**Kick-off: two-transformer packaged substation, 6/0.4 kV**

Waterworks and industrial estates in cold regions want a complete walk-in substation that arrives by lorry and needs no building. We plan 40 a year.

**Duty**
- Two transformers of 1600 kVA, 50 Hz, each with its own 6 kV supply of 400 A.
- Six outgoing 0.4 kV feeders of 1000 A.
- If one supply or transformer fails, the other takes over the whole board, up to 1600 kVA. The two transformers must never feed the board in parallel.
- Faults: 16 kA at 6 kV, 40 kA at 0.4 kV. Impulse level 60 kV.
- Outdoors, -45 to +40 °C, IP23.

**People**
- Staff work inside. The aisle stays at least 0.8 m wide past all handles with the doors shut.
- No handle needs more than 250 N, and a slow or hesitant hand must do no harm.
- A door to 6 kV parts opens only when these are isolated and earthed.
- A transformer can be exchanged without opening roof or walls.

**Site**
- At most 12.5 x 3.5 m over everything with doors shut, 3.5 m high above its underside, 20 t with oil.
- It is craned complete. The rigger brings round bars of 70 mm and a spreader.
- It stands on steel foundation beams that can be drilled. All site cables come from below.
- Leaking oil goes to the site's tank by a DN100 pipe. If that is blocked, the house itself must hold 20% of one transformer's oil.

**Cost and works**
- Works cost: at most 150,000 euros.
- We are a transformer and switchgear works with a sheet-metal shop. At 40 a year there is no money for press tools for sheet parts, and our tinning bath takes copper up to 1500 mm long.

The designer's answer:

**What the ratings ask for**

1. A transformer gives 1600 / (1.732 x 0.4) = 2309 A at 0.4 kV and draws 154 A at 6 kV. With one out of service, any main bar may carry 2309 A.
2. At 40 kA, with a peak of about 84 kA, bars 185 mm apart repel with 2e-7 x 84,000² / 0.185 = 7.6 kN a metre, and the link bars, 125 mm apart, with 11.3. This sets the bar supports.
3. Each transformer loses about 18.2 kW, which must leave its bay in summer, while the switchroom must stay warm at -45 °C.

**Two bays, one room between**

4. A transformer stands at each end, with the switchroom between them. Two side by side at one end would fit: at the 3.5 m limit the walls could be about 3.05 m apart inside, leaving some 230 mm beside each tank. But one fire could then take both supplies, and 8.5 t would hang at one end of the lift.
5. The walls measure 2700 x 10,800 mm. Three 6 kV cubicles stand on each side of the entrance, and six 0.4 kV panels face them. The fronts are 1045 mm apart.
6. Each bay has a double gate, 2376 x 2345 mm clear. The transformer is 2063 mm wide and rolls out on its own rollers, with 68 mm to spare on each side at the tightest place, between the hooks of the safety barrier.

**A floor that is also crane beam and oil tray**

7. The base is a mitred ring of S355 channel, 160 x 80 x 10, with nine joists and four girders coped into it. Sixteen M16 bolts hold its lower flanges to the foundation.
8. Each girder, 150 x 100 x 6, carries two rollers of 10.4 kN, 730 mm from its ends: 7.6 kN m on 111 cm³ gives about 68 MPa.
9. Two tubes, 89 x 8, cross the base. Their 73 mm bore takes the rigger's bars, which reach past the walls to the slings. I estimate 115 MPa in the side beams, to be tested at the first lift. Plumb slings would clear the eave 0.33 m from the tubes, where 42 kN bends the 70 mm bars with 410 MPa. So four clamp collars, which the model doesn't have yet, must travel with the house and hold the slings at the walls, 0.115 m from the tubes, where the bars bear 143 MPa. The lifting plan asks for a spreader 3.6 m wide, at most 3.6 m above the bars: the slings then lean out by at least 1 in 9, and clear the eave. With the spreader close over the roof, 3.04 m above the bars, they push on the collars with 42 x 0.41 / 3.04 = 5.7 kN. At the full 20 t it is 6.6 kN, which the collars must hold.
10. The two girders under a transformer are the long walls of its oil tray: 2.37 x 0.72 x 0.1345 m = 229 litres. The bay floor is a pan that drains only into this tray.

**Cold outside, 18 kW inside**

11. Walls are bought rock-wool panels of 75 mm and the roof panels are 80 mm. They are screwed to a welded S235 frame, so the works needs no foaming or pressing plant.
12. Air enters a bay by the low gate louvres and leaves by the high ones and a fan of 4500 m³/h. The rise is 18,200 / (1.25 x 1.2 x 1005) = 12 K. Shutters close the low louvres in winter, and two 1000 W heaters warm the switchroom.

**Transformers**

13. The core has 450 cm² net. At 1.65 T it gives 4.44 x 50 x 1.65 x 0.045 = 16.5 V a turn, so 14 turns of foil give 231 V a phase.
14. The tank is sealed. Its corrugated walls cool the 970 litres of oil and flex as it swells, in place of a conservator. They take up 47 litres, or 47 / (970 x 0.00075) = 65 K from 20 °C. Whether full load in a hot bay stays within that must be worked out; if not, the fins must be deeper.

**6 kV switches that ignore the hand**

15. Bought gas-insulated panels would save room, but six of them would weigh heavily on the cost target. I choose air-break switches, which our sheet and copper shop can make.
16. A lever fixed to the switch shaft would let a hesitant hand draw an arc slowly. So the lever is loose on the hub and only stretches a spring. Past dead centre, the spring throws the blades by 60 degrees.
17. The main contacts part at 10 degrees. A horn and two fingers, faced with tungsten-copper, part at 16 and take the arc between gassing acrylic cheeks.
18. Insulators 130 mm high carry the contacts, and the phases are 200 mm apart.
19. Notched discs let the earthing switch close only when the main switch is open. A bar on the earthing handle blocks the door until the earth is fully on, and the open door then keeps it on. But the discs know nothing of a live site cable, or of a transformer fed from its 0.4 kV side. So a key lock bolts the earthing switch of each incomer and feeder. An incomer's takes the key of the supplier's switch, a feeder's a key of its transformer's air breaker, and each key comes free only with that switch or breaker locked open.
20. Cables under the entrance tie the two 6 kV sections. Trapped keys let one end be earthed only when the switch at the other end is bolted open. With both incomers and both section switches closed, the two 6 kV supplies would be joined. So both incomers and one section switch share two more keys, and each needs one to close.

**2309 A through a wall**

21. From transformer to board, cables would need about six of 240 mm² a phase. One copper bar, 100 x 16, does it at 2309 / 1600 = 1.44 A/mm². Braided links on the bushings take up misfit and hum.
22. Three air breakers, two incomers and a coupler, share two keys, so all three can never be closed together.
23. Each section bar is tapped for all three poles, so one piece suits any phase.

**Making**

- Sheet and plate: laser-cut and folded, or punched on the turret with standard tools. Bends need relief at corners and flanges the brake can reach.
- Frame: sawn channels and hollow sections with folded top rails, welded and painted as one.
- Copper: cut, bent and drilled. Bars that fit the bath are tinned at the laps, and switch contacts are silvered. Longer bars are brushed and greased.
- Glass-polyester supports and shields: routed flat from sheet.
- Arc chutes: 18 a house, 720 a year, enough for one small mould. They have draft and one open edge.
- Bought: air breakers, feeder breakers, fuses, bushings, insulators, panels, fans, locks and meters.

**Assembly**

1. Weld base, floors, frame and door frames on loose packers, then paint.
2. Fit the partitions. Lower in the finished board and cubicle rows from above, bolt them down and thread the link bars.
3. Fit the cabinets, lay the wiring loom and hang the doors of board and cabinets.
4. Close walls and roof, then fit trims and fans.
5. Roll in the filled transformers, chock and connect them.
6. Hang the gates and the side door. Test insulation, earthing and interlocks.

**Check against the brief**

- Output and six 1000 A feeders: the ratings suffice in air of 40 °C. With +40 °C outside, the bays reach 52 °C and the switchroom 53, so the derating must be worked out; temperature rise to be tested.
- Takeover by the other side: by hand, through the coupler or the 6 kV tie; 2309 A pass breakers of 2500 A, subject to the same derating.
- No parallel feeding of the board: met, two keys for three breakers.
- 16 kA, 40 kA and 60 kV impulse: to be tested.
- -45 to +40 °C and IP23: to be tested, once a heat balance shows that 2 kW keep the switchroom warm, and steel, gaskets and oil have grades for -45 °C.
- Aisle: met, 899 mm for the 800 asked, between the switch springs and the feeder handles.
- Handles: about 190 N estimated at the switch lever; both levers to be tested.
- Hesitant hand: met in principle at the load-break switches, with blade speed to be tested and a stronger spring to be worked out, as 38 N m against up to 36 of friction barely close the blades; at the earthing switches, whose handles are fixed to their shafts, met by the keys that keep these off live cables, at the incomers once the supplier's lock is fitted.
- 6 kV doors: earthing met for all six cubicles; isolation met by keys at section switches and feeders, and at the incomers once the supplier has fitted the lock that we send for the switch there; both missed at the bay gates, which have only locks, and a barrier before the live bushings. A trapped key must free a bay's gates only with its feeder earthed. Still to be worked out are a lock that bolts the feeder's earthing disc only when that is fully on, and a gate lock that keeps the key until the gates are shut. The model has neither, and can't be released without them.
- Transformer exchange: met, once barrier, chocks, links and cables are off.
- Size: met, about 11.2 x 3.0 m and 3.1 m high, within 12.5 x 3.5 x 3.5 m.
- Mass: met, 17.3 of 20 t, estimated.
- Oil: met, 229 of 970 litres, or 24% against 20%.
- Site cables: met, they rise through five floor openings of 480 x 440 mm.
- Cost: not costed; the parts list must be priced against the 150,000 euros before release. Own switches, no press tools, bought panels and common bars serve it.

**Weak spots still open**

- The lock for the supplier's switch travels loose, and isn't modelled yet. Until it is fitted there, its key doesn't prove that the site cable is dead. The buyer must ask the supplier to fit it.
- The busbar covers are only bolted; they have no interlock, and need a trapped key that proves the section dead.
- Behind keyed gates, a live transformer's thermometer can't be read, nor its winter shutters set; only the trip contact watches its heat. It needs a dial in the switchroom, and shutters worked from outside.
- Where doors on both sides are folded back opposite each other, about 610 mm of the aisle is left.
- Beyond 229 litres, a leak depends on the site's drain.
- The long bars have untinned laps, which need care at assembly.

design.py (build123d, millimetres) builds the pieces and their assembly, and ends with product, the parts list, where each made piece names the folder of its shop programs. Its other words: bodies: what moves as one, the first standing still; joins: how the copies of a body hold; joints: a tree, each at 0 in the pose drawn; stops: copies that meet at the end of a range; springs: their two ends; order: each copy with the way it comes from, and how far; show: about six seconds of the product at work; stands: false if it is held, hung or bolted down; mounted: what a wall, door or bench holds; carries: the load of its use; yearly: how many are made in a year; spec: the ratings, loads, sizes and flows of such a product; drives: what moves each axis; harnesses: wires and cables with their ends, holds and runs, cut to length; fills: oil, gas, sand, potting or vacuum in a vessel, not drawn. Part 1 of 7:

FILE: design.py
"""Walk-in packaged substation, 2 x 1600 kVA, 6/0.4 kV: a transformer bay at each end, the switchroom between them."""
import math
from itertools import accumulate, groupby, pairwise

from build123d import *


# The origin lies on the floor under the middle of the house. "Front" is the low wall with the side door (+x).

BOTH = NEAR, FAR = (-1, 1)


def about(size, middle=0):
    """The two ends of a size that is centred on middle."""
    return middle - size / 2, middle + size / 2


def row(count, pitch, middle=0):
    """Evenly spaced places, centred on middle."""
    return [middle + (k - (count - 1) / 2) * pitch for k in range(count)]


def polar(radius, angle, centre=(0, 0)):
    return centre[0] + radius * math.cos(math.radians(angle)), centre[1] + radius * math.sin(math.radians(angle))


# Fasteners
HEX = {6: (10, 4, 5.2), 8: (13, 5.3, 6.8), 10: (16, 6.4, 8.4), 12: (18, 7.5, 10.8), 16: (24, 10, 14.8)}  # ISO 4017 and 4032: flats, head, nut
PITCH = {8: 1.25, 10: 1.5, 12: 1.75, 16: 2, 48: 3}
CONE_WASHER = {12: (29, 3), 16: (39, 4)}  # DIN 6796, pressed flat: outside, thickness
CLEAR = {4: 4.5, 6: 6.6, 8: 9, 10: 11, 12: 13.5, 16: 17.5}
PANEL_SCREW, PANEL_SCREW_L, PANEL_CLEAR = 6, 95, 7
TRIM_SCREW, TRIM_SCREW_L, TRIM_PITCH, TRIM_CLEAR = 4.2, 19, 1.4, 5  # sheet screws in the panels' skins
FLASH_CLEAR = 7  # lets the long trims move with the heat
JAMB_SCREW, JAMB_SCREW_L = 4, 10
FLOOR_BOLT, FLOOR_WASHER, FLOOR_HOLE = (10, 20), (34, 3), 20  # the wide holes let a row of cases stand 5 off its place

# House
HALF_W, HALF_L, WALL = 1350, 5400, 75
IN_X, IN_Y = HALF_W - WALL, HALF_L - WALL  # outside of base and skeleton, inside of the walls
BASE_Z, PACKER_T = 120, 5  # until it is delivered, the house stands on loose packers: offcuts of tube, stacked to one height
PACKERS = {"Corner packer": (80, 110, 245), **dict.fromkeys(("Flat packer", "Black packer"), (100, 60, 190)),  # width, height, length
           "Square packer": (80, 80, 210), "Small packer": (40, 40, 200),
           "Rear packer": (120, 120, 240)}
PACKER_X, PACKER_Y = (1295, -1215), (-1535, 1135, 4440)  # the front and the rear row
CORNER_PACKER, PACKER_PAIR, SMALL_PACKER = (1230, -5305, 37), (-1200, -5225, 130), (-1165, -5280, 0)  # x, y, degrees
SHIM, SHIM_OFF = (90, 60), (20, 0)  # on the corner packer, from its middle
BEAM_H, BEAM_LEG, BEAM_T = 160, 80, 10  # fully equipped, on the packers or in the slings, the side beams bend with 115 MPa
ANCHOR, ANCHOR_IN, SIDE_ANCHORS, END_ANCHORS = 16, 45, row(6, 2000), about(1600)  # on site, bolts come up through the foundation's steel beams into the lower flanges
DECK_T, COPE_R = 5, 8  # the floor plates lie flush with the beams, so the joists are coped to pass between the flanges
FLOOR = BASE_Z + BEAM_H
BEAM_Z = FLOOR - BEAM_H / 2
JOIST_H, JOIST_W, BAY = BEAM_H - 2 * DECK_T, 60, 800  # BAY: pitch of joists, cubicles and panels
COPED_H = BEAM_H - 2 * (BEAM_T + COPE_R)  # what is left of a joist between its copes
JOIST_T, GIRDER_T = 3, 6
DECK_X, DECK_Y, WOOL_T = IN_X - BEAM_LEG, 4 * BAY, 130
HATCH_X, HATCH = 870, (480, 440)  # openings in the floor for the site's cables
ROOM_Y = 3225  # room side of the partitions
POST = 80
PART_POST_Y, PARTITION_W = ROOM_Y + WALL + POST / 2, IN_X - POST - 1
TRAFO_Y, GAUGE, WHEELBASE = 4200, 1070, 820
GIRDER_W, RAIL_W, RAIL_H, RAIL_T, RAIL_Y = 100, 80, 40, 5, (-1045, 600)
LIFT_Z, LIFT_D, LIFT_T = 176, 89, 8  # two tubes through the base take the rigger's bars of 70, which reach out past the walls to the slings of a spreader
LIFT_Y = TRAFO_Y - (WHEELBASE + GIRDER_W + LIFT_D) / 2  # they lie against the inner girders
LIFT_HOLE, LIFT_HOLES = LIFT_D + 1, [(s * LIFT_Y, LIFT_Z - BEAM_Z - 0.5) for s in BOTH]  # in the side beams, which bear on the tubes
BUND_H, OIL_DRAIN, RAIL_DRAIN = 40, (108, 4, 70), (25, about(400))  # rim of a bay's floor; the tray's outlet: pipe, wall, length; holes in the rails
STRAP_Y, STRAP_Z = 5140, 180
BOND_X, BOND_Z = (-1110, 1195), 140  # earth bolts in the end beams
WALL_Z, WALL_TOP, REAR_TOP = 220, 2744, 3080
SILL_T = 2
TRIM_R, LONG_TRIM_R, SILL_R, LONG_R = 3, 7, 5, 8  # inside radii of long folds
PANEL_Z = WALL_Z + SILL_T
PANEL_MID = (PANEL_Z + WALL_TOP) / 2
PANEL_W, RIB_PITCH = 1190, 130
PANEL_KG, ROOF_KG = 16.5, 18.5  # a square metre
SCREW_LOW = 251
SCREW_HIGH, SCREW_REAR = 2 * PANEL_MID - SCREW_LOW, 3035
SCREW_PITCH = 260
FRONT_SCREWS = [800 + k * SCREW_PITCH for k in range(18)]
LINTEL_SCREWS = row(2, 540)
REAR_W = 1183
REAR_PANELS = row(9, REAR_W)
REAR_SCREWS = {SCREW_LOW: REAR_PANELS, SCREW_REAR: [y for middle in REAR_PANELS for y in about(600, middle)]}  # the feet stand in the sill angle
GABLE_SEAMS = (-HALF_W, -295, 895, HALF_W)
TRIM_T, CORNER_LEG, CORNER_LAP, CORNER_IN = 0.8, 135, 763, 124
CORNER_SCREWS = {NEAR: row(21, 125, PANEL_MID)[:-1], FAR: row(3, 1000, PANEL_MID)}
REAR_RAIL_Z = 2990

# Roof, in a frame whose x runs down the slope from the front wall's top edge
EAVE_Z, SLOPE = 2760, 7
CORNER_TOP = EAVE_Z - 0.5
CORNER_TRIMS = {"Corner trim foot": ((WALL_Z, CORNER_LAP), NEAR), "Corner trim near": ((CORNER_LAP, CORNER_TOP), NEAR), "Corner trim far": ((WALL_Z, CORNER_TOP), FAR)}
ROOF_T, ROOF_W, ROOF_RIB, ROOF_RIB_H = 80, 1000, 250, 36
RIB_FOOT, RIB_CREST, ROOF_SEAM, ROOF_SCREW_L = 72, 28, 90, 135  # ROOF_SEAM: the cores part so far beyond a panel's width, under the foot of its lapping rib
ROOF_BACK, EAVE, DRIP, VERGE = -2722, 155, 245, 180
ROOF_END_W = HALF_L + VERGE - 5 * ROOF_W
RAFTER_MID, RAFTER_L, RAFTER_H, TOP_RAIL_T = -1355, 2520, 60, 4
ROOF_SCREWS = about(2480, RAFTER_MID)
GABLE_SCREWS, GABLE_DROP = row(10, SCREW_PITCH), 45
PARTITION_SCREWS, KERB_SCREWS = GABLE_SCREWS[::3], about(IN_X - POST)
FLASH_SCREWS = row(3, 2 * ROOF_W, 2.5 * ROOF_W)
SOFFIT_LEG, SOFFIT_SCREW, FASCIA_EDGE, FASCIA_SCREW, RIDGE_SCREW = 32, 20, EAVE - 40, EAVE - 17, 40
VERGE_LAP, VERGE_END, VERGE_IN = -1675, EAVE + LONG_TRIM_R, 40
VERGE_FASCIAS = {"Upper verge fascia": ((ROOF_BACK, VERGE_LAP), NEAR), "Lower verge fascia": ((VERGE_LAP, VERGE_END), NEAR), "Far verge fascia": ((ROOF_BACK, VERGE_END), FAR)}
VERGE_SCREWS, VERGE_ANGLE = (-2600, -1800, -1550, -60), (-2680, -140)
VERGE_ANGLE_SCREWS = row(3, 1100, sum(VERGE_ANGLE) / 2)

# Door frames
JAMB_W, LINTEL_H, FRAME_T, FRAME_TOP = 120, 60, 3, 2685
GATE_X, GATE_W, DOOR_W = -42, 2376, 1020  # middle of the gates; clear widths
LAMP_L, LAMP_W, LAMP_H, LAMP_EARS = 205, 110, 34, 222
BARRIER_L, BARRIER_X, BARRIER_Z, HOOK_X = 2320, -25, 1200, (1100, 1260)
GATE_LAMP, DOOR_LAMP = (-65, 2765), (770, 2590)
ROOF_MIDDLES = [-5 * ROOF_W - ROOF_END_W / 2, *row(10, ROOF_W), 5 * ROOF_W + ROOF_END_W / 2]
ROOF_RIBS, ROOF_LAPS = row(44, ROOF_RIB), row(11, ROOF_W, ROOF_RIB / 2)
SILL_SPAN = (DOOR_W / 2 + JAMB_W, HALF_L - CORNER_LEG)
SILL_L = SILL_SPAN[1] - SILL_SPAN[0]

# Door leaves, each in a frame on its hinge line: x toward the free edge, y inward
HINGE_R, HINGE_H, HINGE_PIN, HINGE_LAP = 13, 77, 16, 30  # HINGE_LAP: from the opening's edge to the hinge line
HINGE_BORE = 55
HINGE_Z = (648, 2270)  # where the two halves meet
GATE_HINGE, DOOR_HINGE = GATE_W / 2 + HINGE_LAP, DOOR_W / 2 + HINGE_LAP
SEAL_T, SEAL_FREE, SKIN_T = 3, 4.8, 2  # a shut leaf squeezes the foam by 27 to 37%
SKIN_Y = HINGE_R - SEAL_T - SKIN_T  # outer face
BACK_Y, SKIN_EDGE = SKIN_Y + SKIN_T, 11  # SKIN_EDGE: from the hinge line, so that the leaf lifts off past the pins
LEAF_Z, GATE_LEAF, DOOR_LEAF = (255, 2650), GATE_HINGE - 2, 2 * DOOR_HINGE - 5
TUBE, TUBE_T, TUBE_Z = 40, 3, (290, 2615)  # the stiffening frame
HINGE_STILE, GATE_STILE, DOOR_STILE = 62, 1180, 1020
RAIL_Z = row(3, (TUBE_Z[1] - TUBE_Z[0] - TUBE) / 2, sum(TUBE_Z) / 2)
SLAT_W, SLAT_H = 16, 10  # the side door's: pressed inward, with a gap of 8 that keeps fingers and birds out; narrower than their pitch
VANE_LIP, VANE_L, VANE_ANGLE, VANE_R = 10, 19, 45, 12  # the gates' blades: an upright drip edge, and what leans inward from it
VANE_ROOT, VANE_SLIT = 4, 1.5  # the height by which a blade's ends hang in the skin, and the cut above that
GATE_LOUVRE = dict(x=632, width=716, feet=(529, 1875), slats=17, pitch=30, slat=30, box=20)  # slat: the height that one takes; box: depth of the box behind it
DOOR_LOUVRE = dict(x=DOOR_HINGE, width=330, feet=(615, 1945), slats=11, pitch=36, slat=SLAT_W, box=16)
VENT_EDGE, VENT_BAND, PORT_W, PORT_PITCH = 50, 60, 24, 52  # the box behind a louvre field, and its two rows of ports
SHUTTER_T, SHUTTER_PLAY, SHUTTER_THROW, SHUTTER_GRIP = 1, 0.5, PORT_PITCH / 2, (30, 20)  # SHUTTER_GRIP: height and reach of its tab
SHUTTER_SPRING, SHUTTER_PRELOAD = (80, 20), 2  # length and width; degrees by which it is bent further than it sits
STAY_D, STAY_L, STAY_LEG, STAY_R, STAY_HOLE, STAY_X = 16, 800, 125, 24, 18, (HINGE_STILE + GATE_STILE) / 2  # for a wind of 15 m/s
ASTRAGAL_X, PEG_D, PEG_H, PEG_Z = (-20, 30), 6, 1, row(20, 113, sum(LEAF_Z) / 2)
LOCK_Z, LOCK_D, LOCK_L, LOCK_REACH, LATCH_PLAY = 1455, 22, 43, 80, 0.5
STRIKE_SLOT = about(10, LOCK_L - HINGE_R + SKIN_Y + 5 - LATCH_PLAY), about(150, LOCK_Z - WALL_Z - 25), 4
HOOD_Z, HOOD_W, HOOD_D, HOOD_RAKE = 1565, 140, 110, 18
HANDLE_Z, HANDLE_H = 1490, 108
SHOOT_D, SHOOT_Y, SHOOT_THROW = 12, BACK_Y + TUBE + 12, 30
SHOOT_HOLES = about(2 * (GATE_HINGE - GATE_STILE))
SIGN_T, BAY_PLATE, ROOM_PLATE, RATING_PLATE, NAME_BOARD = 1, (295, 190), (300, 115), (200, 100), (1000, 420)
SIGN_CORNERS, RIVET_H, RIVET_IN = ((-78, 0), (0, 135), (78, 0)), 0.5, 14
SIGN_RIVETS = ((-64, 8), (0, 119), (64, 8))
NEAR_ACTIVE, NEAR_PASSIVE, FAR_ACTIVE, FAR_PASSIVE, SIDE_DOOR = 4.8, 2.2, 104, 0, 4.2
SWING_FRONT, SWING_REAR, SWING_SIDE = 186.5, 193.5, 174.5
STAY_OPEN = 105  # a stay holds its leaf so far open, and its legs then stand here, from the hinge line
STAY_ON_LEAF = Vector(STAY_X, BACK_Y + TUBE / 2).rotate(Axis.Z, -STAY_OPEN)
STAY_ON_SILL = Vector(polar(STAY_L, math.degrees(math.asin((HINGE_R + WALL / 2 - STAY_ON_LEAF.Y) / STAY_L)))) + STAY_ON_LEAF

# Transformer, 1600 kVA, 6/0.4 kV, Dyn11, sealed, ONAN; z = 0 on the rails, +y the low-voltage side
ROLLER_D, ROLLER_W, AXLE_D, AXLE_JOURNAL, AXLE_PLAY = 125, 59.4, 24, 76, 0.1
CHOCK_W, CHOCK_H, CHOCK_BOLT, BUFFER = 60, 35, 90, 40
SKID_W, SKID_LEG, SKID_T, SKID_Y = 70, 100, 5, (-540, 470)
TANK_Z, TANK_L, TANK_W, PLATE_T = 140, 1500, 620, 8
TANK_FLOOR, DRAIN, DRAIN_D = TANK_Z + PLATE_T, (250, 40), 20
FIN_T, FIN_GAP, FIN_DEPTH, FIN_PITCH, FIN_RIM, TANK_WALL_H = 1.5, 8, 280, 45, 139, 1278
FIN_H = TANK_WALL_H - 2 * FIN_RIM
# The tank is filled to the cover and sealed with its fins flat at 20 C. They take up 47 litres each way; at 0.3 bar their cheeks lie on the stay and bend with 235 MPa at most.
FIN_STAY_T, FIN_STAY_EDGE, FIN_SWELL, OIL_LITRES = 2, (110, 40), 1.4, 970  # FIN_STAY_EDGE: beside and over the fins; FIN_SWELL: a cheek's way to the stay
SIDE_WALL, END_WALL = (TANK_L + 2 * FIN_T, 32), (TANK_W, 12)  # length, fins
RIM_W, RIM_T, COVER_T, GASKET_T, GASKET_FREE = 60, 16, 12, 4, 5  # the gaskets are squeezed by a fifth
GROOVE_OFF, GROOVE_W, GROOVE_R, GASKET_W, LID_BOLT_OFF = 16, 20, 20, 13, 42  # the middles of groove and bolts, from the tank's inside
LID_Z = TANK_Z + TANK_WALL_H + GASKET_T
RIM_Z, LID_TOP = LID_Z - RIM_T, LID_Z + COVER_T
BOLTS_L, BOLTS_W = TANK_L + 2 * LID_BOLT_OFF, TANK_W + 2 * LID_BOLT_OFF
LID_BOLTS = [(x, y) for x in row(7, BOLTS_L / 6) for y in about(BOLTS_W)] + [(x, 0) for x in about(BOLTS_L)]
PACKETS = ((240, 100), (200, 166), (160, 204), (100, 240))  # width and stack of the core's steps: 450 cm2 net, 1.65 T at 16.5 V a turn
CORE_W, CORE_SHEET, LIMB_PITCH, WINDOW_H = 240, 0.3, 470, 580
FOOT_T, FOOT_GAP, FOOT_PLAY = 20, 10, 4  # core and coils hang from the cover; their foot clears the tank's floor, and only steadies them between its walls
LIMBS = row(3, LIMB_PITCH)
LOWER_YOKE = TANK_FLOOR + FOOT_GAP + FOOT_T + CORE_W / 2
UPPER_YOKE = LOWER_YOKE + WINDOW_H + CORE_W
RING_T, COIL_H, LEAD_IN = 30, 520, 80  # LEAD_IN: how far a lead reaches into its winding
COIL_Z = LOWER_YOKE + CORE_W / 2 + RING_T
CORE_TUBE, LV_COIL, COIL_BARRIER, HV_COIL = (262, 268), (276, 330), (341, 349), (360, 448)  # bore, outside
HERTZ, LV_WINDING, HV_WINDING = 50, dict(turns=14, wire=[COIL_H, 1.4], volts=231, amps=2309), dict(turns=382, wire=[10, 3], volts=6300, amps=89)  # at the highest tap
DUCT_STRIPS, DUCT_STRIP_W, OIL_HOLE = 12, 10, 24
CLAMP_H, CLAMP_LEG, CLAMP_T, CLAMP_L, YOKE_BOLT = CORE_W, 60, 12, 1280, 605  # each tie bolt pulls on a leg with 15 kN
YOKE_TOP = UPPER_YOKE + CORE_W / 2
TIE_RODS, TIE_L = [(x, y) for x in about(LIMB_PITCH) for y in about(300)], 850
HANGER_X, HANGER_T, EYE_W, EYE_H, EYE_D = 615, 15, 120, 110, 45
BAR_W, BAR_T, LAP = 100, 10, about(50)  # copper for 2309 A under oil; LAP: the two M16 bolts of a joint
LEAD_Y, LV_Y, HV_Y, LEAD_R, STAR_Z = 147, 197, -170, 12, (-175, -75)
LV_BUSHINGS, HV_BUSHINGS = [-670, *LIMBS], LIMBS  # n, a, b, c; A, B, C
LV_HOLE, HV_HOLE, LV_STEM, HV_STEM = 90, 74, 48, 12  # tank holes and stems of bushings 1/3150 and 12/250
INNER_RING_H, LV_PORCELAIN_H, HV_PORCELAIN_H, BUSHING_R, CAP_H = 50, 80, 236, 60, 10
HV_FLANGE, HV_CLAMP, HV_STUD = (111, 22), (150, 8), (10, 50)  # diameter and height of the porcelain's flange, its clamp ring and the studs
HV_GASKET, STUD_RING = 106, (110, 140, 3)  # the gasket under the flange; bore, outside and height of the ring that carries the studs and keeps the gasket in
HV_STUDS = [polar(123 / 2, angle) for angle in range(45, 360, 90)]  # tank hole 12/250
HV_LUG_Z = LID_TOP + GASKET_T + HV_PORCELAIN_H + CAP_H + HEX[HV_STEM][2]
INSERT_W = 150  # of the strip of non-magnetic steel round the low-voltage stems
STEM_Z, LV_COLLAR, HV_COLLAR, LV_NUT, STEM_THREAD = LID_Z - INNER_RING_H, (80, 20), (24, 8), (75, 20), 100  # STEM_Z: where the collars bear
FLEX_Z, FLEX_CLAMP, FLEX_T, FLEX_R, FLEX_REACH = 1554, (80, 60), 15, 30, 130  # the braids: foot, size and height of the clamp; FLEX_REACH: from the stem to the link bar
TAP_X, TAP_D, TAP_BOLTS, TAP_STEP = 520, 70, about(100), 30
TAP_Z, TAP_FACE, TAP_PITCH, TAP_OFF = 1280, -32, 20, -65  # its terminals; TAP_OFF: of each deck from its limb
FITTING_D, FITTING_PITCH, FITTING_HEX = 24, 1.5, 14
LID_FITTINGS = {"Relief valve": (-690, -60), "Oil gauge": (-690, -230), "Thermometer": (690, 120)}
LV_STEM_TOP, HV_STEM_TOP, TRIP_SOCKET = 1616, 1734, (40, 50)  # TRIP_SOCKET: y and z of the thermometer's terminals

# Cubicles and panels: x along the row, y from the front to the back
CASE_T, CASE_DOOR_D, CASE_STILE, CASE_DOOR_Z = 2, 18, 50, 100
CASE_IN, LIFT_EAR, LIFT_EAR_HOLE = (CASE_T / 2, BAY - CASE_T / 2), 90, 30
KNUCKLE_R, CASE_SWING, CORNER_SWING = 4, 165, 95.5  # the doors fold back, and leave 750 of the aisle free; CORNER_SWING: the door that meets the partition
CASE_HINGE, HINGE_LEAF_T, HINGE_STOP = (CASE_STILE - KNUCKLE_R, -CASE_DOOR_D), 1.5, 14  # HINGE_STOP: from the pin to the edge on which the open door lands
CAM_D, CAM_FLATS, CAM_GRIP, CAM_REACH, CAM_IN = 19, 16, CASE_DOOR_D + CASE_T, 45, 107  # cam lock 19 x 20; CAM_IN: from the case's side

# 6 kV cubicles for 400 A, and 16 kA for 0.4 s, insulated for 12 kV: 120 to earth, 130 between phases
MV_X, MV_D, MV_H = 455, 800, 2000
MV_STARTS, MV_BOLTED = (-BAY, 4 * BAY), (0, 2)  # y where each row begins; the cubicles that hold it down
MV_HATCHES = about(5 * BAY)  # y of the incomers
POLES, STRIP_Y, UPPER_POST_Y = row(3, 200, 390), 27, 33  # planes of the blades; insulators and strips lie beside them
CONTACT_T, CONTACT_R, MV_BAR, MV_BAR_R, MV_BUS_Z, BUS_BOLT_X = 6, 8, (40, 12), 3, 1840, 212  # CONTACT_R: of bends and live corners
SEAT_X, INSULATOR_H, SWITCH_T, SWITCH_Z, SWITCH_RAIL = 41, 130, 12, (1060, 1650), 80
CONTACT_X, SWITCH_EAR = SEAT_X + INSULATOR_H, 530
MAIN_SHAFT, EARTH_SHAFT = (215, 1300), (415, 1140)  # x, z
MAIN_THROW, EARTH_THROW = 60, 90
SHAFT_D, JOURNAL_D, SHAFT_PLAY, FLAT_DEPTH, HUB_PLAY = 32, 25, 0.3, 3, 0.15  # the bores are laser-cut
HUB_D, HUB_SPIGOT, HUB_COLLAR, HUB_END = 44, 42, 55, 44  # the steel hub of the crank disc: its journal, the disc's seat, the collar between them; y of its end
SPRING_PIN_D, SPRING_PIN_L, SPRING_PIN_WALL, SPRING_PIN_CHAMFER, SPRING_PIN_SLOT, SPRING_PIN_Y = 8, 50, 1.5, 1.8, 0.96, 18.5  # ISO 8752
CONTACT_BORE, EARTH_FLATS = 36, 15  # hub and switch shaft run in the frame's two ears alone, and clear the hinge contacts
BLADE_L, BLADE_FOLD, UPPER_POST_Z, HINGE_POST_Z, TAIL_Z = 285, 60, 1610, 1210, 940
BLADE_T, BLADE_EYE, BLADE_CORNER, BLADE_PLAY, BLADE_PRELOAD = 3, 24, 20, 0.1, 0.7  # BLADE_PRELOAD: degrees by which the fold is closed further than it sits
BLADE_LEAN, BLADE_SLIT, BLADE_SLIT_END = 4, (249, 255), 50  # degrees that a closed blade has in hand for the buffer's give; the slit that parts its arcing fingers from its cheeks
MAIN_TONGUE, ARCING_HORN = ((205, 245), 40), ((256, 276), 76)  # edges and reach, from the shaft: the main contacts part at 10 degrees, the arcing contacts at 16
CHUTE_T, CHUTE_GAP, CHUTE_L, CHUTE_Z = 4, 18, 200, (-115, 20)  # CHUTE_GAP: at the mouth; CHUTE_Z: from the bolt
CHUTE_DRAFT, CHUTE_RAKE, CHUTE_SLEEVE = 1, 4, 22  # CHUTE_RAKE: degrees of the open lower edge, where the halves of the mould shut
COMB_T, COMB_BACK, COMB_L, LOWER_COMB_L, EARTH_TONGUE, TONGUE_RAKE = 5, 35, 197, 352, (-35, 15), 32  # COMB_L: from the shaft to where the jaws grip; EARTH_TONGUE: its edges, from the shaft
FORK_L, FORK_DEPTH, FORK_ROOT = 157, 34, 40  # a fork's cheeks: their length up to the grip, how far they stand out from the web, and the length that is folded from it
JAW_L, JAW_W, JAW_CRANK, JAW_TIP, JAW_FLARE, JAW_PRELOAD = 100, 22, 17, 22, 15, 0.5  # JAW_FLARE: degrees; JAW_PRELOAD: degrees by which a jaw is cranked further than it sits
DISC_R, DISC_Y, DISC_T, LEVER_L, LEVER_W, LEVER_KNEE, LEVER_CRANK = 150, -28, 6, 350, 32, 175, 15
PADLOCK_HOLE, PADLOCK_R, PADLOCK_OFF = 10, 138, 37  # PADLOCK_OFF: degrees from the line between the shafts
EARTH_LEVER, DOOR_BAR_EDGE, DOOR_BAR_W, DOOR_BAR_L = -85, 131, 40, 390  # direction of the earthing lever; the bar across the door, from the earthing shaft
KEY_LOCK, KEY_BOLT, KEY_THROW, KEY_PROUD = (50, 42, 40), 12, 20, 5  # length, depth and height of a key lock; its square bolt, which stands KEY_PROUD out when drawn back
KEY_PLACES = {"switch": (-DISC_R - KEY_PROUD - 2, 0), "earthing": (DISC_R, 55)}  # the locks' mouths, from their shafts
# The lever is loose on the hub of the switch shaft, and works that only through the spring. That passes dead centre after 82 degrees in opening and 98 in closing, and throws the blades
# at about 4 m/s, whatever the hand does. It pulls them out with 44 N m and holds them in with 38; greased contacts and bearings take 36 at most. The hand needs 190 N.
LEVER_REST, LEVER_THROW, LEVER_HUB, LEVER_ARM, LEVER_FOOT, LEVER_RISE = 3, 120, 135, 280, 60, 8.5  # LEVER_FOOT, LEVER_RISE: where and how steeply its arm leaves the front
LEVER_HORN, HORN_W = -148, 40  # the horn that passes the earthing shaft's flat only while that switch is open: degrees from the arm
MAIN_STOP, MAIN_CRANK, LEVER_PIN = (92, 180), (75, 279), (224, 54)  # radius and direction of the stop and of the disc's finger; x and z of the lever's finger
FINGER_NECK, FINGER_FOOT, FINGER_HEEL, FINGER_HEAD, FINGER_BEND, FINGER_R = 12, 46, 22, 5, 10, 10.3  # FINGER_R: from the middle of the lever's finger to the wire of the hook
SWITCH_SPRING, SWITCH_SPRING_Y = dict(outer=49, wire=7, active_coils=21, free_length=236), -60  # it pulls with 240 N on an open switch, 550 on a closed one and 1400 at dead centre
SWITCH_SPRING_L = {"Switch spring": 271.1, "Open switch spring": 251.4}
EARTH_TOGGLE = (91.6, 15)  # radius and direction of the post that holds the earthing switch's spring and stops its disc
HUB_Y, COLLAR_Y = (DISC_Y - 2, DISC_Y + DISC_T), -DISC_T - 0.8  # a disc's seat; where the hub's collar ends
POST_D, POST_PLAY, POST_THREAD, POST_SCREW_L, POST_RELIEF = 20, 0.6, 10, 15, 2.5
STOP_BUFFER, STOP_HEAD, SPANNER_HOLE, SPANNER_PITCH = (46, 30), (36, 4), 4, 26  # diameter and length; the buffer gives about 6 as it takes up the throw
POST_NECK, POST_HEAD, HOOK_HOLE, HOOK_R = (8, 11), (21, 3), 4.2, 6.5  # diameter and length; HOOK_R: from a post's axis to the wire of the hook
EAR_STEM, EAR_EYE, EAR_HOLE, EAR_SLOT = (8, 28), 15, 6, 3  # the disc's ear takes the other hook; EAR_STEM, EAR_SLOT: outward from it
SPRING_D, SPRING_WIRE, SPRING_COILS, SPRING_FREE, SPRING_L, SPRING_Y = 24, 3.5, 25.25, 127, 164.2, -52  # the earthing switch's: it pulls with 260 N
STOP_POSTS = MAIN_POST, EARTH_POST = polar(*MAIN_STOP, MAIN_SHAFT), polar(*EARTH_TOGGLE, EARTH_SHAFT)
FUSE_L, FUSE_D, CAP_D, CAP_L, FUSE_X, CLIP_T = 292, 76, 45, 33, 232, 1.5  # HV fuse 292
FUSE_LOW_Z = TAIL_Z - FUSE_L - CAP_L
TERMINAL_X, TERMINAL_Z, TERMINAL_TOP, TERMINAL_KNEE = 410, 735, 800, (325, 570)  # the bar below a fuse: its upright, the lug on that, and its way there
TERMINATION_L, SCREEN_TAIL = 280, (130, 45)  # from a cable's lug to the end of its screen; where the screen's tail meets the floor, from the cable
SHIELD_Z, SHIELD_T, SHIELD_GAP, TENON_W, TENONS = 1163.5, 6, 8, 80, ((310, 510), (140, 660))  # TENONS: y of those in the first and in the second side wall
HATCH_Z, COVER_Z, COVER_BOLT_Z, COVER_HOOKS, COVER_HOOK = (1500, 1950), (1476, 1995), 1975, row(6, BAY / 2), (60, 35, 20)  # COVER_HOOK: width, length, degrees
FLAP, FLAP_BRIDGE, FLAP_HINGE = 520, 2, 30
CABLE_HOLE, CABLE_Z, ENTRY_X, GLAND_HOLE = 40, 200, 230, 50.4  # ENTRY_X: where cables pass the floor; gland hole M50
SIGHT = (1700, 220, 90)  # z, width and height of the window on the blades
STRIP = (12, 50)  # edges of a contact's strip, from its blade's plane
TO_EARTH, SHAFTS_APART = math.degrees(math.atan2(EARTH_SHAFT[1] - MAIN_SHAFT[1], EARTH_SHAFT[0] - MAIN_SHAFT[0])), math.dist(MAIN_SHAFT, EARTH_SHAFT)
OPEN_SWITCH = "MV section 1"

# 0.4 kV board on the rear wall: incomer 1, two feeder panels, coupler, feeder panel, incomer 2
LV_X, LV_D, LV_H = -590, 600, 2200
INCOMERS, COUPLER, LV_BOLTED = (0, 5), 3, (0, 2, 5)  # LV_BOLTED: the panels that hold the board down
LV_HATCHES = [(2.5 - n) * BAY for n in range(6) if n not in (*INCOMERS, COUPLER)]  # under the feeder panels, along the rear half of the floor
MID = BAY / 2
MAIN_T = 16  # all bars in air are 100 x 16, and carry 1.44 A/mm2; the long ones are tapped M16
BUS_Y, BUS_Z, TIE_Y = 350, row(3, 185, 1235), 505  # front faces; 185 system
SHORT_Y, LONG_Y = 400, 454  # front faces of the droppers from the upper and lower terminals
LINK_Y, LINK_PITCH = LONG_Y + MAIN_T, 125
LINK_Z = [1705 + k * LINK_PITCH for k in range(4)]
LINK_X, LINK_MID = LV_X - LINK_Y - MAIN_T / 2, sum(LINK_Z) / 4
BAR_WINDOW, LINK_WINDOW, SUPPORT_T, SUPPORT_THREAD, SUPPORT_BOLTS, PARTITION_PLATE_T = 70, 520, 15, 6, about(110), 10
SPACER_PLAY, LINK_SPACER_Y = 0.2, 3780
LINK_HANGER_X, LINK_BEARER_Y, HANGER_W, BEARER_LEG, BEARER_T = -235, 360, 70, 40, 3  # LINK_BEARER_Y: from the transformer's middle
PEN_Z, PEN_BOND_X, DECK_BOND, GLAND_PITCH, LUG_PITCH = 250, 230, (300, 400), 90, 40  # DECK_BOND: where each incomer's lead from the PEN bar meets the base
ACB_W, ACB_Y, ACB_Z, ACB_FACE, ACB_FEET, ACB_FOOT_T = 480, (30, 310), (600, 1030), 300, about(520), 16
ACB_PITCH, UPPER_TERMINAL, LOWER_TERMINAL, TERMINAL_Y, TERMINAL_T = 140, 860, 740, 350, 20
ACB_TERMINALS = (UPPER_TERMINAL - TERMINAL_T, LOWER_TERMINAL + MAIN_T)  # their undersides: the upper laps are bolted from above, the lower ones from below
CRADLE_W, CRADLE_BACK, CRADLE_RAIL, ACB_TRAVEL, ACB_SOCKET = 540, 270, (700, 720), 240, (200, 900)  # ACB_SOCKET: y and z of its control terminals
ACB_POLES = row(3, ACB_PITCH)
LINK_ENDS = [row(5, ACB_PITCH, MID)[k:k + 4] for k in (0, 1)]  # from the board's end: n, a, b, c of T1; c, b, a, n of T2
NEUTRALS = (LINK_ENDS[0][0], 6 * BAY - LINK_ENDS[1][3])
CT_Z, CT_T, CT_FRONT, METER_Z, METER_D = 1540, 30, 70, 2070, 60
FUSED_X, FUSED_FRONT, FUSED_TOP = LINK_ENDS[0][0], 230, 1480  # the fuse switch that feeds meters and services, before the neutral bar
NEUTRAL_TAPS, NEUTRAL_TAP_Z = about(40), 1620
FEEDERS, FEEDER_POLES, FEEDER_Z = row(2, 300, MID), row(3, 70), 1675
DUCT_GAP, DUCT, COLLAR_L = 25, (100, LINK_WINDOW / 2 + 30), 80  # the ducts end so far short of the partitions; half their width and height
DUCT_L = ROOM_Y - 3 * BAY - CASE_T / 2 - DUCT_GAP
TRIP_HOLE = (420, 1580)  # y and z at which a thermometer's lead passes partition and end wall, under the duct

# Services on the partitions, x and z of their middles
WALL_BOX, BOX_W, BOX_H, BOX_D = (-290, 1750), 460, 500, 62
HEATER, HEATER_SIZE, HEATER_STRAP = (-645, 650), (350, 400, 80), 380
ALARM, ALARM_SIZE, ALARM_STRAP = (225, 2050), (210, 260, 70), 240
ROOM_LAMP, ROOM_LAMP_SIZE, ROOM_LAMP_STRAP = GATE_LAMP, (600, 110, 40), 630  # a straight conduit joins its back to the gate lamp's
BOX_SCREWS = [(-130, 180), (130, 180), (0, -180)]
DIN_L, DIN_H, DIN_Z, POLE_W, DEVICE_H, CLAMP_OFF = 310, 7.5, 190, 18, 85, 30  # DIN rail 35 x 7.5; CLAMP_OFF: of a device's terminals from its back
DIN_BACK, NOSE_D, NOSE_H = BOX_D - CASE_T - DIN_H + 5.5, 72, 45  # the noses stand in a window of the door
DIN_DEVICES = {  # width, depth, terminals above and below, levers
    "Changeover switch": (8 * POLE_W, NOSE_D, 8, 4, 1), "Circuit breaker": (POLE_W, NOSE_D, 1, 1, 1), "Energy meter": (4 * POLE_W, NOSE_D, 10, 0, 0),
    "Neutral terminal": (42, 46, 6, 1, 0), "Earth terminal": (42, 46, 7, 0, 0)}
CABINETS = {"auxiliary cabinet": ["Changeover switch", *["Circuit breaker"] * 4, "Neutral terminal", "Earth terminal"],
            "metering cabinet": ["Energy meter", "Earth terminal", "Energy meter"]}
CASE_DOORS = {"MV": (BAY, (CASE_DOOR_Z, 1005)), "LV": (BAY, (CASE_DOOR_Z, 1950)), "Cabinet": (BOX_W, (30, BOX_H - 30))}  # the case's width; foot and top
GROMMET_HOLE, GROMMET_BORE, LOOM_HOLE = 40, 32, (110, 140)  # LOOM_HOLE: in each panel's roof, under the tray
TRAY_W, TRAY_H, TRAY_L, TRAY_Y, LOOM_Y = 134, 50, 6160, 170, 205  # on the board's roof
LOOM_X, LOOM_Z, LOOM_OFF = LV_X - LOOM_Y, FLOOR + LV_H + 19, BOX_D - DIN_BACK + CLAMP_OFF  # LOOM_OFF: from the partition
TIE_RAIL_X, TIE_RAIL_L, TIE_RAIL_OFF, TIE_RAIL_SCREWS, TIE_PITCH = -290, 960, 17, [(-400, 50), (400, 50)], 100
BRANCH_R = 7
BRANCH_OFF = TIE_RAIL_OFF + BRANCH_R
CONDUIT_D, CONDUIT_T, CONDUIT_R, CONDUIT_Z = 20, 1.5, 80, FLOOR + LV_H + TRAY_H + 10
DOOR_POST_Y = (DOOR_W + POST) / 2
LIGHT_SWITCH_Z, LIGHT_SWITCH, LIGHT_SWITCH_EARS = 1750, 74, (-120, 46)  # a socket of the same size lies under the rockers
SWITCH_CONDUIT = IN_X - POST - CONDUIT_D / 2 - (LV_X - TRAY_Y + TRAY_W / 2 - 6), CONDUIT_Z - LIGHT_SWITCH_Z - 80  # across the aisle, down the post
FIXINGS = {name: [(x + u, z + v) for u, v in screws] for name, (x, z), screws in (
    ("Cabinet", WALL_BOX, BOX_SCREWS), ("Tie rail", (TIE_RAIL_X, LOOM_Z), TIE_RAIL_SCREWS),
    *[(name, at, [(u, 0) for u in screws]) for name, at, screws in (
        ("Heater", HEATER, about(HEATER_STRAP)), ("Alarm panel", ALARM, about(ALARM_STRAP)), ("Room lamp", ROOM_LAMP, about(ROOM_LAMP_STRAP)),
        ("Partition plate", (LINK_X, FLOOR + LINK_MID), SUPPORT_BOLTS))])}
PARTITION_PILOTS = [screw for screws in FIXINGS.values() for screw in screws]

# Exhaust fans, high in the rear wall of each bay: 4500 m3/h carry off a transformer's 18 kW with a rise of 12 K
FAN_Y, FAN_Z, FAN_D, FAN_BOX, FAN_FLANGE, FAN_T = REAR_PANELS[-1], 2650, 450, 500, 570, 2
FAN_DEPTH, FAN_ROTOR, FAN_MOTOR, FAN_TERMINALS = (-30, 130), 90, (120, 230), (-220, 155)  # from the wall's outer face; FAN_TERMINALS: x, y
FAN_SCREWS = [(x, z) for x in about(FAN_FLANGE - 24) for z in about(FAN_FLANGE - 24)]
FAN_LEAD_Z = HEATER[1] - 100
# Through a grille in each partition the fans draw 370 m3/h from the side door's louvres: the board's 2.4 kW warm the switchroom by 13 K
GRILLE, GRILLE_SIZE = (650, 2620), (400, 200)

LUG_T, MV_CABLE_D, TIE_SLOT, BEARER_TIE = 3, 26, (8, 16), 20
CABLE_X, CABLE_GROMMET = [MV_X + y + STRIP_Y for y in POLES], (100, 20)  # CABLE_GROMMET: height, thickness
# The three cables that tie the section switches pass under the entrance in a pipe
PIPE_D, PIPE_HOLE, PIPE_T, PIPE_Y, PIPE_DROP, CORE_PITCH, CABLE_BEND = 102, 102.2, 3, (-840, 1170), 12, 30, 200  # PIPE_DROP: under the joists' middle; CABLE_BEND: 7.5 diameters, bent once over a former
CLEAT_W, CLEAT_H, CLEAT_Z, ENTRY_L = 120, 140, 120, 160  # the tab that holds them in each cubicle, and the opening that it leaves
ENTRY_Y = {NEAR: MV_STARTS[0] - ENTRY_X, FAR: MV_STARTS[1] - 2 * BAY - ENTRY_X}
BRAID_ON_COMB, BRAID_ON_FRAME = (EARTH_SHAFT[0] + JOURNAL_D / 2 + COMB_T, 127, EARTH_SHAFT[1] - 5), (455, CASE_T + SWITCH_T, 1075)
LADDER_W, LADDER_Y, LADDER_RUNGS = 2 * (IN_X - POST - CABLE_X[1]), ROOM_Y + WALL + 200, row(5, 430, 1600)
BOND_HOLES, BOND_HOLE_D, BOND_HOLE_Y, LEAF_BOND_Z = (-1070, 1160), 20, 58, 620  # where the gates' earth leads pass the sill, and end on the leaf
BOND_D, BOND_TIE_Z, BOND_TIE_HOLE, BOND_TIE_PITCH = 8, 400, 6, 10  # they are tied to the jambs
LINE_D, LINK_D, TAP_BUNDLE_D, COIL_START, COIL_FINISH = 15, 10, 29, 235, 305  # the last two: degrees at which the ends leave a winding
MAIN_EARTH, PEN_BOND_LENGTH, TANK_BOND_LENGTH = 300, 265, 410  # mm2 of the leads of tanks and PEN bar, and of their tubular lugs M12: each bears 40 kA for 1.1 s
TANK_BOND_Y, FLOOR_BOND = -515, (-430, -830)  # the earth bolt on a skid, and where its lead is welded to the floor
MV_BOND, MV_BOND_LENGTH = (600, 140), 220  # a row's earth lead: from the front; above the deck and from the end wall
# Cut lengths between the holds: by gate, left and right earth lead, below and above the tie; by section and phase, from the termination to grommet, ladder, bearer and termination
BOND_LENGTHS = (((415, 290), (445, 305)), ((360, 290), (355, 290)))
BRAID_LENGTH, TIE_LENGTHS = 235, ((595, 2655, 595), (560, 2655, 560), (595, 2655, 595))  # by phase: termination to cleat, through the pipe, cleat to termination
MV_LENGTHS = (((515, 450, 860, 2360), (515, 450, 845, 2225), (515, 450, 835, 2095)), ((600, 450, 860, 1525), (600, 450, 845, 2225), (600, 450, 835, 3045)))
SCREEN_LENGTHS = {"near": 835, "fuse": 625}  # the screens' tails, by the end at which they are earthed


# ---------------------------------------------------------------- Features

X, Y, Z = Vector(1, 0, 0), Vector(0, 1, 0), Vector(0, 0, 1)
UP = (Align.CENTER, Align.CENTER, Align.MIN)
CUT = Mode.SUBTRACT


def block(x, y, z, mode=Mode.ADD):
    """A box between two values on each axis."""
    with Locations((sum(x) / 2, sum(y) / 2, sum(z) / 2)):
        Box(abs(x[1] - x[0]), abs(y[1] - y[0]), abs(z[1] - z[0]), mode=mode)


def boss(d, points, way, length, mode=Mode.ADD):
    """A cylinder from each point along way."""
    with Locations(*[Plane(p, z_dir=way).location for p in points]):
        Cylinder(d / 2, length, align=UP, mode=mode)


def drill(d, points, way, depth):
    boss(d, points, way, depth, CUT)


def prism(sketch, axis, span, mode=Mode.ADD):
    """Extrudes a sketch along X (drawn in y, z), Y (drawn in x, z) or Z (drawn in x, y)."""
    start, end = sorted(span)
    plane = Plane.YZ.offset(start) if axis is X else Plane.XZ.offset(-start) if axis is Y else Plane.XY.offset(start)
    extrude([plane * face for face in sketch.faces()], amount=end - start, dir=axis, mode=mode)


def turned(*points):
    """Revolves an outline of (radius, z) about Z."""
    revolve(Plane.XZ * outline(*points).face(), axis=Axis.Z)


def outline(*points):
    with BuildSketch() as sketch:
        Polygon(*points, align=None)
    return sketch.sketch


def rounded(u, v, radius):
    """A rectangle with round corners between two values on each axis."""
    with BuildSketch() as sketch:
        with Locations((sum(u) / 2, sum(v) / 2)):
            RectangleRounded(abs(u[1] - u[0]), abs(v[1] - v[0]), radius)
    return sketch.sketch


def hexagon(flats):
    with BuildSketch() as sketch:
        RegularPolygon(flats / 2, 6, major_radius=False)
    return sketch.sketch


def annulus(bore, outside):
    with BuildSketch() as sketch:
        Circle(outside / 2)
        Circle(bore / 2, mode=CUT)
    return sketch.sketch


def double_d(d, flats):
    with BuildSketch() as sketch:
        Circle(d / 2)
        Rectangle(2 * d, flats, mode=Mode.INTERSECT)
    return sketch.sketch


def repeated(shape, points):
    with BuildSketch() as sketch:
        with Locations(*points):
            add(shape)
    return sketch.sketch


def hollow(u, v, wall):
    """A cold-formed hollow section."""
    with BuildSketch() as sketch:
        add(rounded(u, v, 2 * wall))
        add(rounded((u[0] + wall, u[1] - wall), (v[0] + wall, v[1] - wall), wall), mode=CUT)
    return sketch.sketch


def channel(web, leg, wall, upright=True):
    """A channel with its back on the origin; its legs point along u (upright) or v, backward if leg is negative."""
    half, back = web / 2, math.copysign(wall, leg)
    points = [(0, -half), (leg, -half), (leg, wall - half), (back, wall - half), (back, half - wall), (leg, half - wall), (leg, half), (0, half)]
    return outline(*(points if upright else [(v, u) for u, v in points]))


def folded(points, thickness, radius=None):
    """The section of a sheet or bar that is bent along a middle line; the inside radius is one thickness unless given."""
    radius, points = radius or thickness, [Vector(p) for p in points]
    ways = [(b - a).normalized() for a, b in zip(points, points[1:])]
    sides = [Vector(-way.Y, way.X) for way in ways]
    mitres = [sides[0], *[(m + n) / (1 + m.dot(n)) for m, n in zip(sides, sides[1:])], sides[-1]]
    right, left = ([p + m * (side * thickness / 2) for p, m in zip(points, mitres)] for side in BOTH)
    with BuildSketch() as sketch:
        Polygon(*right, *left[::-1], align=None)
        for k in range(1, len(ways)):
            inner, outer = (left[k], right[k]) if ways[k - 1].cross(ways[k]).Z > 0 else (right[k], left[k])
            fillet(sketch.vertices().sort_by_distance(inner)[0], radius)
            fillet(sketch.vertices().sort_by_distance(outer)[0], radius + thickness)
    return sketch.sketch


def pan(x, z, face, rim, t):
    """A sheet with its outer face at y = face and four edges folded to y = rim; the corners are relieved at the bends, and closed beyond."""
    y, relief, seam = face + math.copysign(t / 2, rim - face), 2 * t + 0.5, t + 0.3
    (x0, x1), (z0, z1) = (x[0] + t / 2, x[1] - t / 2), (z[0] + t / 2, z[1] - t / 2)
    prism(folded([(x0, rim), (x0, y), (x1, y), (x1, rim)], t), Z, (z[0] + relief, z[1] - relief))
    prism(folded([(rim, z0), (y, z0), (y, z1), (rim, z1)], t), X, (x[0] + relief, x[1] - relief))
    beyond = (face + math.copysign(3 * t, rim - face), rim)
    for u, v in ((x0, z0), (x1, z1)):
        block(about(t, u), beyond, (z[0] + seam, z[1] - seam))
        block((x[0] + seam, x[1] - seam), beyond, about(t, v))


ENDS = {"near": NEAR, "far": FAR}
ROOF = Pos(HALF_W, 0, EAVE_Z) * Rot(0, SLOPE, 0)


def roof_z(x):
    """The height of the roof's underside."""
    return EAVE_Z + (HALF_W - x) * math.tan(math.radians(SLOPE))


def on_rafter(along):
    """x and z of the screws that go into the side of a rafter."""
    return [(p.X, p.Z) for p in ((ROOF * Pos(RAFTER_MID + s, 0, -GABLE_DROP)).position for s in along)]


# Where trim screws go into the sandwich panels, in each panel's own frame: mouth, way, depth
SKIN_DEPTH = TRIM_SCREW_L + 2
SKIN_SCREWS = {
    **{f"Front panel {mark}": [((CORNER_IN - WALL, 0, z - PANEL_MID), Y, SKIN_DEPTH) for z in CORNER_SCREWS[end]] for mark, end in zip("AF", BOTH)},
    "Fan panel": [((x, 0, FAN_Z + z), Y, SKIN_DEPTH) for x, z in FAN_SCREWS],
    "Front panel E": [((IN_Y - 3 * PANEL_W - y, 0, PANEL_MID - DOOR_LAMP[1]), Y, SKIN_DEPTH) for y in about(LAMP_EARS, DOOR_LAMP[0])],
    "Gable panel B": [((x, 0, GATE_LAMP[1]), Y, WALL) for x in about(LAMP_EARS, GATE_LAMP[0])],
    "Rear partition panel": [((x, 0, z), Y, WALL) for x, z in PARTITION_PILOTS if x < 0],
    "Front partition panel": [((x, 0, z), Y, WALL) for x, z in PARTITION_PILOTS if x > 0],
    "Roof panel": [((SOFFIT_SCREW, 0, 0), Z, SKIN_DEPTH), ((FASCIA_SCREW, 0, 0), Z, SKIN_DEPTH), ((ROOF_BACK, 0, RIDGE_SCREW), X, SKIN_DEPTH)],
    **{f"Roof end panel {name}": [((x, end * (ROOF_END_W / 2 - inward), 0), Z, SKIN_DEPTH)
                                  for inward, along in ((VERGE_IN, VERGE_SCREWS), (VERGE - SOFFIT_SCREW, VERGE_ANGLE_SCREWS)) for x in along]
       for name, end in ENDS.items()},
}


# ---------------------------------------------------------------- Standard parts


def make_bolt(d, length):
    with BuildPart() as bolt:
        prism(hexagon(HEX[d][0]), Z, (0, HEX[d][1]))
        boss(d, [(0, 0, 0)], -Z, length)
    return bolt.part


def make_washer_bolt(d, length, outside, t):
    with BuildPart() as bolt:
        add(Pos(0, 0, t) * make_bolt(d, length))
        boss(outside, [(0, 0, 0)], Z, t)
    return bolt.part


def make_bar_bolt(d, length):
    """Its conical washer keeps a lap tight as the copper warms and cools."""
    return make_washer_bolt(d, length, *CONE_WASHER[d])


def make_nut(d):
    with BuildPart() as nut:
        prism(hexagon(HEX[d][0]), Z, (0, HEX[d][2]))
        drill(d, [(0, 0, 0)], Z, HEX[d][2])
    return nut.part

def make_panel_screw(length=PANEL_SCREW_L, washer=19):
    with BuildPart() as screw:
        turned((0, -length), (PANEL_SCREW / 2, 4 - length), (PANEL_SCREW / 2, 0), (washer / 2, 0), (washer / 2, 2), (0, 2))
        prism(hexagon(8), Z, (2, 7.5))
    return screw.part


def make_button_screw(d, length, head):
    with BuildPart() as screw:
        turned((0, -length), (d / 2, -length), (d / 2, 0), (head / 2, 0), (head / 2, 0.6), (head / 4, 2.2), (0, 2.2))
    return screw.part


# ---------------------------------------------------------------- Base and floor


def make_packer(name):
    with BuildPart() as packer:
        width, height, length = PACKERS[name]
        prism(hollow(about(width), (0, height), PACKER_T), X, about(length))
    return packer.part


def make_shim():
    with BuildPart() as shim:
        block(about(SHIM[0]), about(SHIM[1]), (0, BASE_Z - PACKERS["Corner packer"][1]))
    return shim.part


def base_beam(half, anchors):
    """A channel along y with its legs toward -x, mitred at both ends."""
    prism(channel(BEAM_H, -BEAM_LEG, BEAM_T), Y, (-half, half))
    prism(outline((0, -half), (0, half), (-BEAM_LEG, half - BEAM_LEG), (-BEAM_LEG, BEAM_LEG - half)), Z, about(BEAM_H), Mode.INTERSECT)
    drill(ANCHOR, [(-ANCHOR_IN, y, -BEAM_H / 2) for y in anchors], Z, BEAM_T)


def make_side_beam(screws):
    with BuildPart() as beam:
        base_beam(IN_Y, SIDE_ANCHORS)
        drill(PANEL_SCREW, [(0, y, SCREW_LOW - BEAM_Z) for y in screws], -X, BEAM_T)
        drill(LIFT_HOLE, [(0, y, z) for y, z in LIFT_HOLES], -X, BEAM_T)
    return beam.part


def make_front_beam():
    return make_side_beam([s * y for s in BOTH for y in FRONT_SCREWS])


def make_rear_beam():
    return make_side_beam(REAR_SCREWS[SCREW_LOW])


def make_end_beam():
    with BuildPart() as beam:
        base_beam(IN_X, END_ANCHORS)
        drill(8, [(0, x, BOND_Z - BEAM_Z) for x in BOND_X], -X, BEAM_T)
    return beam.part


def make_cross_beam(width, wall, pipe=False):
    with BuildPart() as beam:
        prism(hollow(about(width), about(JOIST_H), wall), X, about(2 * (IN_X - BEAM_T)))
        with BuildSketch(Plane.XZ):
            with Locations(*[(x, z) for x in about(2 * IN_X) for z in about(COPED_H + JOIST_H)]):
                RectangleRounded(2 * BEAM_LEG, JOIST_H, COPE_R)
        extrude(amount=width / 2, both=True, mode=CUT)
        if pipe:
            drill(PIPE_HOLE, [(CABLE_X[1], -width / 2, -PIPE_DROP)], Y, width)
    return beam.part


def make_cable_pipe():
    with BuildPart() as pipe:
        prism(annulus(PIPE_D - 2 * PIPE_T, PIPE_D), Y, PIPE_Y)
    return pipe.part


def make_lifting_tube():
    with BuildPart() as tube:
        prism(annulus(LIFT_D - 2 * LIFT_T, LIFT_D), X, (-IN_X, IN_X))
    return tube.part


def make_earth_strap():
    with BuildPart() as strap:
        prism(folded([(2, -50), (2, 0), (140, 0), polar(205, 58, (140, 0))], 4, 6), Y, about(40))
    return strap.part


def make_oil_tray():  # the two girders are its long walls; it holds 230 litres, over a fifth of the oil, and drains to the site's collecting tank
    with BuildPart() as tray:
        x, top, bottom = DECK_X - 10, JOIST_H / 2, 14 - JOIST_H / 2
        prism(folded([(-x, top), (-x, bottom), (x, bottom), (x, top)], 3, 4), Y, about(WHEELBASE - GIRDER_W))
        drill(OIL_DRAIN[0] - 2 * OIL_DRAIN[1], [(0, 0, 0)], -Z, JOIST_H)
    return tray.part


def make_drain_stub():  # always open; the site's pipe DN100 is coupled to it
    with BuildPart() as stub:
        d, wall, length = OIL_DRAIN
        prism(annulus(d - 2 * wall, d), Z, (0, length))
    return stub.part


def make_drain_valve():
    with BuildPart() as valve:
        turned((10, 0), (38, 0), (38, 4), (17, 4), (17, 18), (22, 22), (22, 48), (0, 48), (0, 20), (10, 20))
        prism(hexagon(32), Z, (48, 62))
    return valve.part


def make_bay_floor():
    """About the transformer's middle. Its three folded edges, whose corners are welded shut, and the kerb make it a pan that drains only into the tray."""
    with BuildPart() as plate:
        h, relief = DECK_T / 2, LONG_R + DECK_T + 0.5
        gate, kerb, x = TRAFO_Y - IN_Y + BEAM_LEG, TRAFO_Y - PART_POST_Y - POST / 2, DECK_X - h
        prism(folded([(-x, BUND_H), (-x, -h), (x, -h), (x, BUND_H)], DECK_T, LONG_R), Y, (gate + relief, kerb))
        prism(folded([(gate + h, BUND_H), (gate + h, -h), (TRAFO_Y - DECK_Y, -h)], DECK_T, LONG_R), X, about(2 * (DECK_X - relief)))
        for rail in about(GAUGE):
            block(about(RAIL_W + 1, rail), (gate, gate + relief), (-DECK_T, BUND_H), CUT)
            drill(RAIL_DRAIN[0], [(rail, y, 0) for y in RAIL_DRAIN[1]], -Z, DECK_T)
        with BuildSketch():
            with GridLocations(860, 0, 3, 1), GridLocations(160, 0, 4, 1):
                SlotOverall(680, 20, rotation=90)
        extrude(amount=-DECK_T, mode=CUT)
    return plate.part


def hatches(places, span, side=1):
    for y in places:
        prism(rounded(about(HATCH[0], side * HATCH_X), about(HATCH[1], y), 20), Z, span, CUT)


def make_deck(openings, bolts, entries=()):  # half of the switchroom's floor, from the middle line to +x
    with BuildPart() as deck:
        block((0, DECK_X), (-DECK_Y, DECK_Y), (-DECK_T, 0))
        hatches(openings, (-DECK_T, 0))
        for y in entries:
            prism(rounded(about(CLEAT_W + 20, CABLE_X[1]), about(2 * ENTRY_L, y), 20), Z, (-DECK_T, 0), CUT)
        drill(10, [(x, y, 0) for x, y in bolts], -Z, DECK_T)
    return deck.part


def make_front_deck():
    return make_deck(MV_HATCHES, [(MV_X + y, start - x) for start in MV_STARTS for x, y in floor_bolts(MV_D, MV_BOLTED)], ENTRY_Y.values())


def make_rear_deck():
    return make_deck(LV_HATCHES, [(y - LV_X, 3 * BAY - x) for x, y in floor_bolts(LV_D, LV_BOLTED)])


def make_floor_pan(openings):
    with BuildPart() as sheet:
        block((0, DECK_X), about(2 * DECK_Y + JOIST_W), (-1.5, 0))
        hatches(openings, (-1.5, 0))
    return sheet.part
